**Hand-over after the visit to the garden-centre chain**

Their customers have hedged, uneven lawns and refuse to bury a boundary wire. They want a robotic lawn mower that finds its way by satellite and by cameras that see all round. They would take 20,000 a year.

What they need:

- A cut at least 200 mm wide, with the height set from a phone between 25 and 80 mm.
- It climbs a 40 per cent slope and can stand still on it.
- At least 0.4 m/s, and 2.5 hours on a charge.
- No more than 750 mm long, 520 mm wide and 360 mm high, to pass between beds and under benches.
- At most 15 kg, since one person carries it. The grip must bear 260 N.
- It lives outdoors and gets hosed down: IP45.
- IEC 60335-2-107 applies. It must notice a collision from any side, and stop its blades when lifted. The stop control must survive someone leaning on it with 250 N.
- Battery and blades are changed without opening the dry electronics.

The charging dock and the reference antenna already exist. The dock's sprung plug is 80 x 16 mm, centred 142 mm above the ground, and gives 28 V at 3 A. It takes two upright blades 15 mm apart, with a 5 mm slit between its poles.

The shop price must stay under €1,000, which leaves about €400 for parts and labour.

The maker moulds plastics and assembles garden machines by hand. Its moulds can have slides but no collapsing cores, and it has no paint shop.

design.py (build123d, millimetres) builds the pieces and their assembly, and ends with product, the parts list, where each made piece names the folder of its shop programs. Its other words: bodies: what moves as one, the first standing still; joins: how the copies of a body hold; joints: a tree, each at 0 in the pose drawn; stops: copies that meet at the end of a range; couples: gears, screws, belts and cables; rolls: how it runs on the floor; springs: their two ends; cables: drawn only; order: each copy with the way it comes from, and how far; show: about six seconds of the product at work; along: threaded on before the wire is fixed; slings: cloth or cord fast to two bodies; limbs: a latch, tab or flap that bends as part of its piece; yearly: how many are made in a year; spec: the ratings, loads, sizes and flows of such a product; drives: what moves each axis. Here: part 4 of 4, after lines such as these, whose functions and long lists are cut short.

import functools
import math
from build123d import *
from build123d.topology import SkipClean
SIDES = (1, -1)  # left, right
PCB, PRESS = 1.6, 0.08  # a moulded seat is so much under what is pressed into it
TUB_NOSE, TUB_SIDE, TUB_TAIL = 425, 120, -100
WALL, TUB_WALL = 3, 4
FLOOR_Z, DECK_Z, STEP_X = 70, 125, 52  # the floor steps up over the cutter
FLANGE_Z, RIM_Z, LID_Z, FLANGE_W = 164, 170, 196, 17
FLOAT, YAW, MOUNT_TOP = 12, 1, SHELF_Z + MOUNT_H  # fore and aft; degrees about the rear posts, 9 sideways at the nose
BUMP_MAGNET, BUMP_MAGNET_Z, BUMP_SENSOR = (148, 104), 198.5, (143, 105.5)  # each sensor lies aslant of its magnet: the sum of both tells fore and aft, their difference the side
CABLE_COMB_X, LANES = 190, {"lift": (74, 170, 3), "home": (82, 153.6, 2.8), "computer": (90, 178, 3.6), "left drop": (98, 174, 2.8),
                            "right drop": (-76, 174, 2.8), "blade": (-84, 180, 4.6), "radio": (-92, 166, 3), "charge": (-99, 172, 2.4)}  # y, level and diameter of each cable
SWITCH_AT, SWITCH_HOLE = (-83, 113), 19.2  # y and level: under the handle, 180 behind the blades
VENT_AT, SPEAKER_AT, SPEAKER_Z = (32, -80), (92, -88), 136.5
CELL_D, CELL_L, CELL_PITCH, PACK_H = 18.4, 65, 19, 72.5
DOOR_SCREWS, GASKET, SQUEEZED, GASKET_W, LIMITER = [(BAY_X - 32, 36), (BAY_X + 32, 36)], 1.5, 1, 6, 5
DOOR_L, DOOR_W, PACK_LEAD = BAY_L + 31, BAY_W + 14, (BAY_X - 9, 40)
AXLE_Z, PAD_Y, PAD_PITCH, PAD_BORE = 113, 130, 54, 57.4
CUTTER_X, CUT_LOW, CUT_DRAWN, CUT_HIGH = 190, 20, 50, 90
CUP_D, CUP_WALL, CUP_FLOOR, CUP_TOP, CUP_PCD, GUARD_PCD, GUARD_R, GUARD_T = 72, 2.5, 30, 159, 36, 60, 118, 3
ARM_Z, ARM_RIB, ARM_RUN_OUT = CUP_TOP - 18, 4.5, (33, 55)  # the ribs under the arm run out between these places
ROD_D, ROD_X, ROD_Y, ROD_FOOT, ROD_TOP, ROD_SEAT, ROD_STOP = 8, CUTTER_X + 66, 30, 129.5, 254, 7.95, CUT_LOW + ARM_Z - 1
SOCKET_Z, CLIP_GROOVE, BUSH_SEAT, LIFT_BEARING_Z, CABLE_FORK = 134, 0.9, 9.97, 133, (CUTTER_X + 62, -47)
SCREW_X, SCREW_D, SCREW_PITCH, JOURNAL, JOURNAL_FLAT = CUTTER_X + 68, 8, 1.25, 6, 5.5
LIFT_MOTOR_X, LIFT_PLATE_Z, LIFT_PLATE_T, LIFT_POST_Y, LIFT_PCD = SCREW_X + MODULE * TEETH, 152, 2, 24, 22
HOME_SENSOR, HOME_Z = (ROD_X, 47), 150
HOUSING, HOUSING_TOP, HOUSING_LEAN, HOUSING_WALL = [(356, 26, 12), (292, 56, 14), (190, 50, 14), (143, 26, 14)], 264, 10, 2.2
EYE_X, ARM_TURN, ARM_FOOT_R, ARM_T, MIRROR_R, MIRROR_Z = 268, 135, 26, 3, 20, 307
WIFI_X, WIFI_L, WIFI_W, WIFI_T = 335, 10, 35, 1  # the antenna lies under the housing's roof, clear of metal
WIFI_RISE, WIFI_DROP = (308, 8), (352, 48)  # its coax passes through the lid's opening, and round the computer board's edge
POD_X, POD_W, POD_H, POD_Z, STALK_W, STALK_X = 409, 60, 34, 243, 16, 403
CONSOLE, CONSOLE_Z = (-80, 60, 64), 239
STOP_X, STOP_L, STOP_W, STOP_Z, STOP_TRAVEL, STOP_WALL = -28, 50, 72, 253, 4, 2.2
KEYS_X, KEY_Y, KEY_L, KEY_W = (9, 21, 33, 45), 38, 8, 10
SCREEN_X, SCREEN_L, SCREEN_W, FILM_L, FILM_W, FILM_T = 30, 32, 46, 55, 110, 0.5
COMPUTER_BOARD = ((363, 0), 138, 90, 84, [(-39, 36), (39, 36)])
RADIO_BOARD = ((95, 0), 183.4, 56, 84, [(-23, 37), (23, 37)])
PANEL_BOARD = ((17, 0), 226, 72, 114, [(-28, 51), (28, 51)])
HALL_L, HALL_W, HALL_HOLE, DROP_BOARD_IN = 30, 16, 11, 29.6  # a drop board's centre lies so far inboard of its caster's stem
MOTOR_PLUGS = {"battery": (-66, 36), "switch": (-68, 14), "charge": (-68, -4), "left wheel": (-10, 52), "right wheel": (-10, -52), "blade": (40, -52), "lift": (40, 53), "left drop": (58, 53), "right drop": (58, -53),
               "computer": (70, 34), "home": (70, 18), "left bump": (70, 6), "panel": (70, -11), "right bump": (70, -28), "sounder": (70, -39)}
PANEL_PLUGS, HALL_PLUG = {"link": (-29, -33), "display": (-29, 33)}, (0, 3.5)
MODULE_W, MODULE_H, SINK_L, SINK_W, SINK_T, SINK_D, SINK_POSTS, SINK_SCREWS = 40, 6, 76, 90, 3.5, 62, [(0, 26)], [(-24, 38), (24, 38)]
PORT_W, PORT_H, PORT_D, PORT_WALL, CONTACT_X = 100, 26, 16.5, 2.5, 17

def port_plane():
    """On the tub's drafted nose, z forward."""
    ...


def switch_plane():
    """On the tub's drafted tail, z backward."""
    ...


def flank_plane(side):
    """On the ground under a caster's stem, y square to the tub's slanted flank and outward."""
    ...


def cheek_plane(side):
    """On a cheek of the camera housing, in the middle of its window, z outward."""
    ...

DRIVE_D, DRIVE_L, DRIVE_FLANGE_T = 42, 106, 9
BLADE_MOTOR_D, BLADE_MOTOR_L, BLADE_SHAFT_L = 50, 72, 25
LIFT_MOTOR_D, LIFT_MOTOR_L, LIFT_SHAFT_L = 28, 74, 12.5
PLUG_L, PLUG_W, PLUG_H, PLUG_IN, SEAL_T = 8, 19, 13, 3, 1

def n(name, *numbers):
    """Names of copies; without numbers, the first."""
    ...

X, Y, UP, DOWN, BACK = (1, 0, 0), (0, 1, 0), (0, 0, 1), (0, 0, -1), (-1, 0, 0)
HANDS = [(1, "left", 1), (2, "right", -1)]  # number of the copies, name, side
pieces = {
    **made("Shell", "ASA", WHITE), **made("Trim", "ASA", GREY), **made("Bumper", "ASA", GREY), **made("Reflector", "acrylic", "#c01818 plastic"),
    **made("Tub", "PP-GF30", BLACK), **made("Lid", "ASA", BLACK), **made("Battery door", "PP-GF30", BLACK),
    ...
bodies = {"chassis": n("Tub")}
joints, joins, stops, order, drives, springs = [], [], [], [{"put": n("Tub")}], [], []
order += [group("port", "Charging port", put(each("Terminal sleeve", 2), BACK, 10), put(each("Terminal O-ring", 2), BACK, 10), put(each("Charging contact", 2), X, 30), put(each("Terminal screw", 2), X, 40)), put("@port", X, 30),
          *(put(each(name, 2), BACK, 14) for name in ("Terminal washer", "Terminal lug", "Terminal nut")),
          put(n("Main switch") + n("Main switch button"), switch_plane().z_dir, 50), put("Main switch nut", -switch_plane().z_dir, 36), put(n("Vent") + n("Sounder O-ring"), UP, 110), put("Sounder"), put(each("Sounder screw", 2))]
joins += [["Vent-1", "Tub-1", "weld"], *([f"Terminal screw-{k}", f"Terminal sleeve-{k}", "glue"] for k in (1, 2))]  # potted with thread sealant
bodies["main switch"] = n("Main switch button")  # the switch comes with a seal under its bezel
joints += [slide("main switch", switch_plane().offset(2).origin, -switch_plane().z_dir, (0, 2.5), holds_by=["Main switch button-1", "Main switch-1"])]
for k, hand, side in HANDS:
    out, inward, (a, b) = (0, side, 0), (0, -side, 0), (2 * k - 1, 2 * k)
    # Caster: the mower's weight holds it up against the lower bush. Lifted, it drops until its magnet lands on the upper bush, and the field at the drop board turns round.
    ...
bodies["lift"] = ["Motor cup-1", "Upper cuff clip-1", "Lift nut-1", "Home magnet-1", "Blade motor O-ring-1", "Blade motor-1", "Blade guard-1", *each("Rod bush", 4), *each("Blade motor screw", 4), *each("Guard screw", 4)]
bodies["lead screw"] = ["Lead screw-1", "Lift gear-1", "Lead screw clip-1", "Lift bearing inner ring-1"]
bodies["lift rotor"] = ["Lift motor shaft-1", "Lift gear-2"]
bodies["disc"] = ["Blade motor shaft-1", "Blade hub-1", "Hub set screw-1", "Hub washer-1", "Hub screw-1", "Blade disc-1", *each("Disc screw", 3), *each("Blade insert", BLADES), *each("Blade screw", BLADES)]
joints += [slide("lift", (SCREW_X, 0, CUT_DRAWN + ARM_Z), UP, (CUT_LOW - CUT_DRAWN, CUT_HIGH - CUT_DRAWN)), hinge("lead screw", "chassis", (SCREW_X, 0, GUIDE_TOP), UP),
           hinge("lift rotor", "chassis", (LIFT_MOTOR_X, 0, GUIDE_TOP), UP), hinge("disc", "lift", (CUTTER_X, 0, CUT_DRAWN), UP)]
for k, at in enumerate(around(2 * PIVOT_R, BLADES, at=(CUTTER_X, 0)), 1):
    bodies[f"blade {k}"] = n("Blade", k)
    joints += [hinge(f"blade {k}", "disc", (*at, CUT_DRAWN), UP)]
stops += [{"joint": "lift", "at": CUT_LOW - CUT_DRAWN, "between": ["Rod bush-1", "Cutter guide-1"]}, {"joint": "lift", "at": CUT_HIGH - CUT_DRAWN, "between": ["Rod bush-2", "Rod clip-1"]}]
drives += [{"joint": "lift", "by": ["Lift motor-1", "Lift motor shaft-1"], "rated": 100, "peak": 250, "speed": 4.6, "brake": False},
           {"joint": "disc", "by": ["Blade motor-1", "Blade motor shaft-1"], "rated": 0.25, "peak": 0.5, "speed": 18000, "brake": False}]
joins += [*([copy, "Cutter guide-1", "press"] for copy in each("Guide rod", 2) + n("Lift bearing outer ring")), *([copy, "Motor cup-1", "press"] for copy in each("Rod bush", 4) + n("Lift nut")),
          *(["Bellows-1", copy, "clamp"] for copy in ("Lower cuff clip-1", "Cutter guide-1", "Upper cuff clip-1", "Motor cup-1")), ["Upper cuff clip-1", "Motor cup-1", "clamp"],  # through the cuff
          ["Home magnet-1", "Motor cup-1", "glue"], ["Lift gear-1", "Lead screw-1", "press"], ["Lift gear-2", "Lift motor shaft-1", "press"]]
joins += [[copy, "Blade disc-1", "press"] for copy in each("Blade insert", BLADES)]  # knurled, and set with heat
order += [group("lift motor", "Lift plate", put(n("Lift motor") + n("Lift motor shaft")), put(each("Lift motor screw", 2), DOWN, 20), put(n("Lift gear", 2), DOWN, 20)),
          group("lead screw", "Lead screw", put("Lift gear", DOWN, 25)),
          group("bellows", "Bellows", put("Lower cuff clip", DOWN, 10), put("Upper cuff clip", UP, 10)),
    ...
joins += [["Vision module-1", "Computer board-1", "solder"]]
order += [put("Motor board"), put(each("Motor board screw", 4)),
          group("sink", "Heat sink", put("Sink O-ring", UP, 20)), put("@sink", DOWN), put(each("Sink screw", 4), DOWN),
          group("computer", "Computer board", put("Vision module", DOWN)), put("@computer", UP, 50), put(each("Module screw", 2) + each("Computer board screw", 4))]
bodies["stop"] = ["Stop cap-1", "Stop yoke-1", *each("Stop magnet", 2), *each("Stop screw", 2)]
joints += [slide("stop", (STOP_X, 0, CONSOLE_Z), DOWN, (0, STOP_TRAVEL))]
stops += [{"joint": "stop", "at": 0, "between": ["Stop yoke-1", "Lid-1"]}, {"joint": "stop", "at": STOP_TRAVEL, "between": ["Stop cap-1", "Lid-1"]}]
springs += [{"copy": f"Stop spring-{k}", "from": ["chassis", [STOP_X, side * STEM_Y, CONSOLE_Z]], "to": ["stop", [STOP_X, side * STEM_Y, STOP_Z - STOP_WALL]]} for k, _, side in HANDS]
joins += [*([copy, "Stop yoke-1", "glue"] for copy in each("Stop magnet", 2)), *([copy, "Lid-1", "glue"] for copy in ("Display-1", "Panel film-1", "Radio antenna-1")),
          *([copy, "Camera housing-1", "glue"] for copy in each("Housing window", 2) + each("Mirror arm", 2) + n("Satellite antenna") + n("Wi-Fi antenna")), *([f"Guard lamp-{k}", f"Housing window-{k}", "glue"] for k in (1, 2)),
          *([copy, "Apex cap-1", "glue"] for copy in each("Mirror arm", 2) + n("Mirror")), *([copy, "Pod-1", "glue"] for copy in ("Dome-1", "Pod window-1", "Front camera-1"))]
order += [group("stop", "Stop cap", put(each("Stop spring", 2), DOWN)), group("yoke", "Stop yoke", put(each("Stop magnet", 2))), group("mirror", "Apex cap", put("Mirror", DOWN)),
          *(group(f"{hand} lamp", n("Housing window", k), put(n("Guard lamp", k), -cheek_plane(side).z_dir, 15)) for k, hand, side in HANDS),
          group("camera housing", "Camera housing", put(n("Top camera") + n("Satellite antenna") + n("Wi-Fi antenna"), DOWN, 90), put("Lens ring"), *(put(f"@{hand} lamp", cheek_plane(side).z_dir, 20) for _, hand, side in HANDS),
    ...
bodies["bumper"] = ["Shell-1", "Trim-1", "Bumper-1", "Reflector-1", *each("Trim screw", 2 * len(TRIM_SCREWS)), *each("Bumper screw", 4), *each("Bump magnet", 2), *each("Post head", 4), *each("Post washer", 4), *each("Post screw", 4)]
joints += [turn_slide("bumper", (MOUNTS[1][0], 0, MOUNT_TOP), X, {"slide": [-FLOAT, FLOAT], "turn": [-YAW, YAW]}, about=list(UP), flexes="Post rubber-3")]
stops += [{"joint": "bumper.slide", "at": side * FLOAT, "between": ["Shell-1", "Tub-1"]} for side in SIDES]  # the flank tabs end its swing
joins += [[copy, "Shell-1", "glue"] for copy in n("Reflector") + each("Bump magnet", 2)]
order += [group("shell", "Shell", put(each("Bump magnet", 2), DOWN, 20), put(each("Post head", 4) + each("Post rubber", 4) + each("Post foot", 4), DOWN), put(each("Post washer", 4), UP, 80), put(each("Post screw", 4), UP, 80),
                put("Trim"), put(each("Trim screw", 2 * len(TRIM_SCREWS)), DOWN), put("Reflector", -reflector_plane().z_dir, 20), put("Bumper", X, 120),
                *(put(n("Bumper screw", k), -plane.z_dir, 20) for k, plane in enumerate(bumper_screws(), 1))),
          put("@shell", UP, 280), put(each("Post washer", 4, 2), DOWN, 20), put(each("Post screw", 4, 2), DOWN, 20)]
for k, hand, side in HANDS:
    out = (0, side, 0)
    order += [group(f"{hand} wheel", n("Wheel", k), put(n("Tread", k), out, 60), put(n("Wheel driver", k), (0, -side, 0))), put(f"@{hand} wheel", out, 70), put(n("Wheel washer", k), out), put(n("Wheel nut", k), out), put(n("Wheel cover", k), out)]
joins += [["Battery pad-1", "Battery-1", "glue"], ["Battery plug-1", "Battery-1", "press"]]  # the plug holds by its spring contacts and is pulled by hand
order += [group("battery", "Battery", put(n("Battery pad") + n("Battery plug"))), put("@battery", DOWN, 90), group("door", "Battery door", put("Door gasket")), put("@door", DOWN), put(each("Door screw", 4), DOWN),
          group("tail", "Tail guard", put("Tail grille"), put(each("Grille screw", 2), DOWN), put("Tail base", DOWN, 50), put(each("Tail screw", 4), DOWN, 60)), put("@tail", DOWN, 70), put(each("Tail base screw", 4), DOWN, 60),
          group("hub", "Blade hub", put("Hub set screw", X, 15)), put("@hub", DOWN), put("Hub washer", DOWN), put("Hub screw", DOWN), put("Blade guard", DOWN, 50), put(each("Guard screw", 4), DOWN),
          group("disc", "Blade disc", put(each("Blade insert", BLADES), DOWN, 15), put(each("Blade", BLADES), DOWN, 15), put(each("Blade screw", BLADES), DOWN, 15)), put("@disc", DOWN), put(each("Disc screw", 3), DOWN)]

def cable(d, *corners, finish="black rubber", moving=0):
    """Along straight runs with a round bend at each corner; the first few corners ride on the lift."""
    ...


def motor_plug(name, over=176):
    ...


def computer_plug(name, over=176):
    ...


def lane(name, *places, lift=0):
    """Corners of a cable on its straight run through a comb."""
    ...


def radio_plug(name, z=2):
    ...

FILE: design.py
# Rails
#   Pack, 21.6 V (25.2 V full): by a 23 A plug and a 20 A blade fuse to the motor board. The pack's own protection board backs fuse and charger.
#   Charger: the dock's 28 V, 3 A comes in at the nose, through a 5 A fuse and a diode, to a BQ24610. It needs no controller: it wakes a flat pack with 0.3 A,
#     charges at 3 A and then at a constant 25.2 V, ends at 0.3 A, and watches the pack's thermistor.
#   Electronics, 1 A: from pack or dock through a diode each, a 2 A fuse and the main switch.
#   Motors, 7.5 A rated and 14.4 A with all four at their limits: from the pack through a MOSFET that only the run latch holds on.
#     A 390 ohm resistor across it keeps the wheel drivers awake and braking while it is off; it passes 65 mA at most, which turns no motor.
#   5 V, 3 A: step-down converter on the motor board, for the computer board, cameras, lamps, radio board and sounder.
#   3.3 V, 0.8 A: a regulator on the motor board, for controller, latch, panel, Hall sensors and encoder; another on the radio board.
# Drives and sensors
#   Left and right drive motor: an MCT8316Z each (8 A peak), limited to 3 A. Blade motor: a DRV8306 and six 60 A MOSFETs, limited to 8 A; they bear the 18 A of braking.
#     Each has an 8-core cable with its Hall lines, and brakes electrically.
#   Lift motor (limited to 0.4 A): DRV8871, by a 6-core cable with its encoder. It homes upward, against the rods' clips; the home sensor ends the way down.
#   Home and bump sensors: analogue inputs of the controller, by 3-core cables.
#   Stop button (two Hall switches on the panel board, by the panel cable) and lift sensor (a Hall switch on each drop board, by 3-core cables): either switch of the button,
#     a broken wire to it, or both casters dropped clears the run latch. That cuts the motor rail and brakes wheels and blade until the controller sets it again, after the PIN.
#     The controller also stops for one caster that stays down, and for tilt, which the inertial unit tells.
#   Top and front camera: USB of the vision module. Lamps: a MOSFET each on the computer board. Satellite and radio antenna: coax to the radio board. There is no fan.
#   Wi-Fi antenna: coax to the vision module; its lower half is plugged in before the computer board is fitted, and a coupling joins it to the lid's half.
# Leads of different jobs have plugs that don't fit each other's sockets. Cables to the lid and to the drive motors are 150 longer than drawn, so that they can be unplugged; plugs and ties are left out
PANEL_X, PANEL_Z, OVER_ARM = PANEL_BOARD[0][0], PANEL_BOARD[1] + PCB + 2, CUT_DRAWN + CUP_TOP + ARM_RIB + 3
cables = [
    *(cable(d, *((PACK_LEAD[0], PACK_LEAD[1] + 3.5 * k, z) for z in (FLOOR_Z - SQUEEZED + PACK_H - PLUG_IN + PLUG_H, 182 - 3 * k)), (PACK_LEAD[0], 100, 182 - 3 * k), (-42, 100, 182 - 3 * k),
            *((x, y + 4 * k, z) for x, y, z in motor_plug("battery", 182 - 3 * k)), finish=f"{colour} rubber")  # plus, minus and thermistor; their loop lets the pack out of its bay
      for k, d, colour in ((-1, 2.4, "red"), (0, 2.4, "black"), (1, 1.2, "white"))),
    *(cable(1.6, *(switch_plane().from_local_coords((4.75 * side, 0, z)) for z in (-37, -46)), (-53, SWITCH_AT[0] + 4.75 * side, 172 + side), (-56, 14 + 1.25 * side, 172 + side),
            *((x, y + 1.25 * side, z) for x, y, z in motor_plug("switch", 172 + side)), finish="red rubber") for side in SIDES),
    *(cable(2.4, port_plane().from_local_coords((side * CONTACT_X, 11, -TUB_WALL - 3)), (TUB_NOSE - 8, side * CONTACT_X, 184 + 2 * side), (385, -40, 184 + 2 * side), (335, -70, 174 + 2 * side), *lane("charge", 280, -12, lift=2 + 2 * side), (-20, -4, 178 + 2 * side),
            *((x, y + 2 * side, z) for x, y, z in motor_plug("charge", 178 + 2 * side)), finish=f"{colour} rubber") for side, colour in zip(SIDES, ("red", "black"))),
    *(cable(4.6, (0, side * 30, AXLE_Z + DRIVE_D / 2), (0, side * 30, 149), (16, side * 84, 149), (16, side * 84, 186), *motor_plug(f"{hand} wheel", 186)) for _, hand, side in HANDS),
    cable(4.6, (CUTTER_X, -18, CUT_DRAWN + CUP_FLOOR + WALL + BLADE_MOTOR_L), (CUTTER_X, -22, OVER_ARM), (*CABLE_FORK, OVER_ARM), (*CABLE_FORK, 150), (CABLE_FORK[0], LANES["blade"][0], 150), *lane("blade", CABLE_FORK[0], 110),
          *motor_plug("blade", 180), moving=3),
    cable(3, (LIFT_MOTOR_X, 0, LIFT_PLATE_Z + LIFT_PLATE_T + LIFT_MOTOR_L), (LIFT_MOTOR_X, 0, 242), (292, 46, 242), (292, 46, 170), *lane("lift", 270, 110), *motor_plug("lift")),
    cable(2.8, (ROD_X, HOME_SENSOR[1] + HALL_PLUG[1], HOME_Z + PCB + 2), *lane("home", ROD_X, 124), (124, 17, 172), *motor_plug("home", 172)),
    *(cable(2.8, (BUMP_SENSOR[0], side * (BUMP_SENSOR[1] - HALL_PLUG[1]), 187), (BUMP_SENSOR[0], side * 76, 187), (130, side * 55, 175), (116, MOTOR_PLUGS[f"{hand} bump"][1], 175), *motor_plug(f"{hand} bump", 175))
      for _, hand, side in HANDS),
    *(cable(2.8, *(flank_plane(side).from_local_coords((0, -DROP_BOARD_IN - v, RADIO_BOARD[1] - 2)) for v in (HALL_PLUG[1], 22)), *lane(f"{hand} drop", 280, 120), *motor_plug(f"{hand} drop", 174)) for _, hand, side in HANDS),
    *(cable(1.2, *((SPEAKER_AT[0] - 5 * side, SPEAKER_AT[1], z) for z in (SPEAKER_Z + 5.5, 172 + 2 * side)), *((x, y + side, z) for x, y, z in motor_plug("sounder", 172 + 2 * side)), finish=f"{colour} rubber")
      for side, colour in zip(SIDES, ("red", "black"))),
    cable(3, (PANEL_X + PANEL_PLUGS["link"][0], PANEL_PLUGS["link"][1], PANEL_Z), (-34, PANEL_PLUGS["link"][1], PANEL_Z), (-34, PANEL_PLUGS["link"][1], 200), (55, -11, 176), *motor_plug("panel")),
    cable(1, (PANEL_X + PANEL_PLUGS["display"][0], PANEL_PLUGS["display"][1], PANEL_Z), *((x, PANEL_PLUGS["display"][1], z) for x, z in ((-30, PANEL_Z), (-30, 198), (-48, 198), (-48, 234), (-16, 234))), (0, 20, 234), (SCREEN_X - SCREEN_L / 2 - 3, 20, 234),
          finish="orange plastic"),  # its loop lets it be plugged before the panel board goes in
    cable(3.6, *motor_plug("computer", 178)[::-1], *lane("computer", 130, 300), *computer_plug("link", 178)),
    cable(3, radio_plug("link"), (135, 0, 187), (135, -40, 172), *lane("radio", 160, 290), *computer_plug("radio", 166)),
    cable(3, (EYE_X + 14, -8, 258), (306, -20, 256), (306, -20, 176), *computer_plug("top camera")),
    cable(3, (STALK_X, 0, POD_Z - 10), (STALK_X, 0, 176), computer_plug("front camera")[1]),
    *(cable(2, cheek_plane(side).offset(-5).origin, cheek_plane(side).offset(-16).origin, (302, side * 32, 215), (302, side * 32, 181), *computer_plug(f"{hand} lamp", 181)) for _, hand, side in HANDS),
    cable(1.4, (EYE_X - 53, 17.5, 258), (232, 47, 258), (232, 47, 188), (222, 62, 188), (130, 62, 188), radio_plug("satellite", 1.2), finish="grey rubber"),
    cable(1.4, (CONSOLE[0] + 16, -8, CONSOLE_Z - WALL - 1), (CONSOLE[0] + 16, -8, 205), (50, -8, 187), radio_plug("radio", 1.2), finish="grey rubber"),
    cable(1.2, *((x, WIFI_RISE[1], HOUSING_TOP - HOUSING_WALL - WIFI_T) for x in (WIFI_X - WIFI_L / 2, WIFI_RISE[0])), (*WIFI_RISE, 168), (*WIFI_DROP, 168), *((WIFI_DROP[0], y, COMPUTER_BOARD[1] - 2.5) for y in (WIFI_DROP[1], MODULE_W / 2)), finish="grey rubber"),
]

product = {
    "name": "Robotic lawn mower with a panoramic camera dome",
    "yearly": 20000,
    "pieces": pieces, "bodies": bodies, "joins": joins, "joints": joints, "stops": stops, "drives": drives, "springs": springs, "cables": cables, "order": order,
    "couples": [{"follows": "lead screw", "drive": "lift", "ratio": -360 / SCREW_PITCH, "between": ["Lead screw-1", "Lift nut-1"]},
                {"follows": "lift rotor", "drive": "lead screw", "ratio": -1, "between": ["Lift gear-2", "Lift gear-1"]}],
    "limbs": [{"name": f"{hand} key {j}", "of": f"Keypad-{k}", "box": [[x - 4.5, -5.5, CONSOLE_Z - 7], [x + 4.5, 5.5, CONSOLE_Z + 2]], "at": [x - 6, side * KEY_Y, CONSOLE_Z - WALL], "axis": list(Y), "range": [0, 3]}
              for k, hand, side in HANDS for j, x in enumerate(KEYS_X, 1)],
    "slings": [["Bellows-1", "chassis", "lift"]],
    "rolls": {"along": list(X), "wheels": [*([f"{hand} wheel", f"Tread-{k}"] for k, hand, _ in HANDS), *([f"{hand} roller", *n("Caster half", 2 * k - 1, 2 * k)] for k, hand, _ in HANDS)]},
    "show": [{"move": {"lift": CUT_HIGH - CUT_DRAWN}, "seconds": 1}, {"move": {"lift": CUT_LOW - CUT_DRAWN, "disc": 720}, "seconds": 1.2},
             {"move": {"roll": 600, "disc": 4320}, "seconds": 2, "steady": True}, {"move": {"bumper.slide": -FLOAT}, "seconds": 0.3},
             {"move": {"bumper.slide": 0, "left caster.turn": 180, "right caster.turn": -180}, "seconds": 0.6}, {"move": {"roll": 400, "disc": 5400}, "seconds": 1},
             {"move": {"bumper.turn": YAW}, "seconds": 0.2}, {"move": {"bumper.turn": 0}, "seconds": 0.2}, {"move": {"stop": STOP_TRAVEL}, "seconds": 0.3}],
    "spec": {"size": [657, 467, 318], "grams": 13000, "volts": 21.6, "watts": 55, "run_hours": 2.5, "ip": 45,
             "loads": [{"on": "Tub-1", "newtons": 260, "way": list(UP), "at": [TUB_TAIL - 39, 0, FLANGE_Z]}, {"on": "Stop cap-1", "newtons": 250, "way": list(DOWN), "at": [STOP_X, 0, STOP_Z]},
                       *({"joint": f"{hand} wheel", "newton_metres": 8} for _, hand, _ in HANDS)]},
}
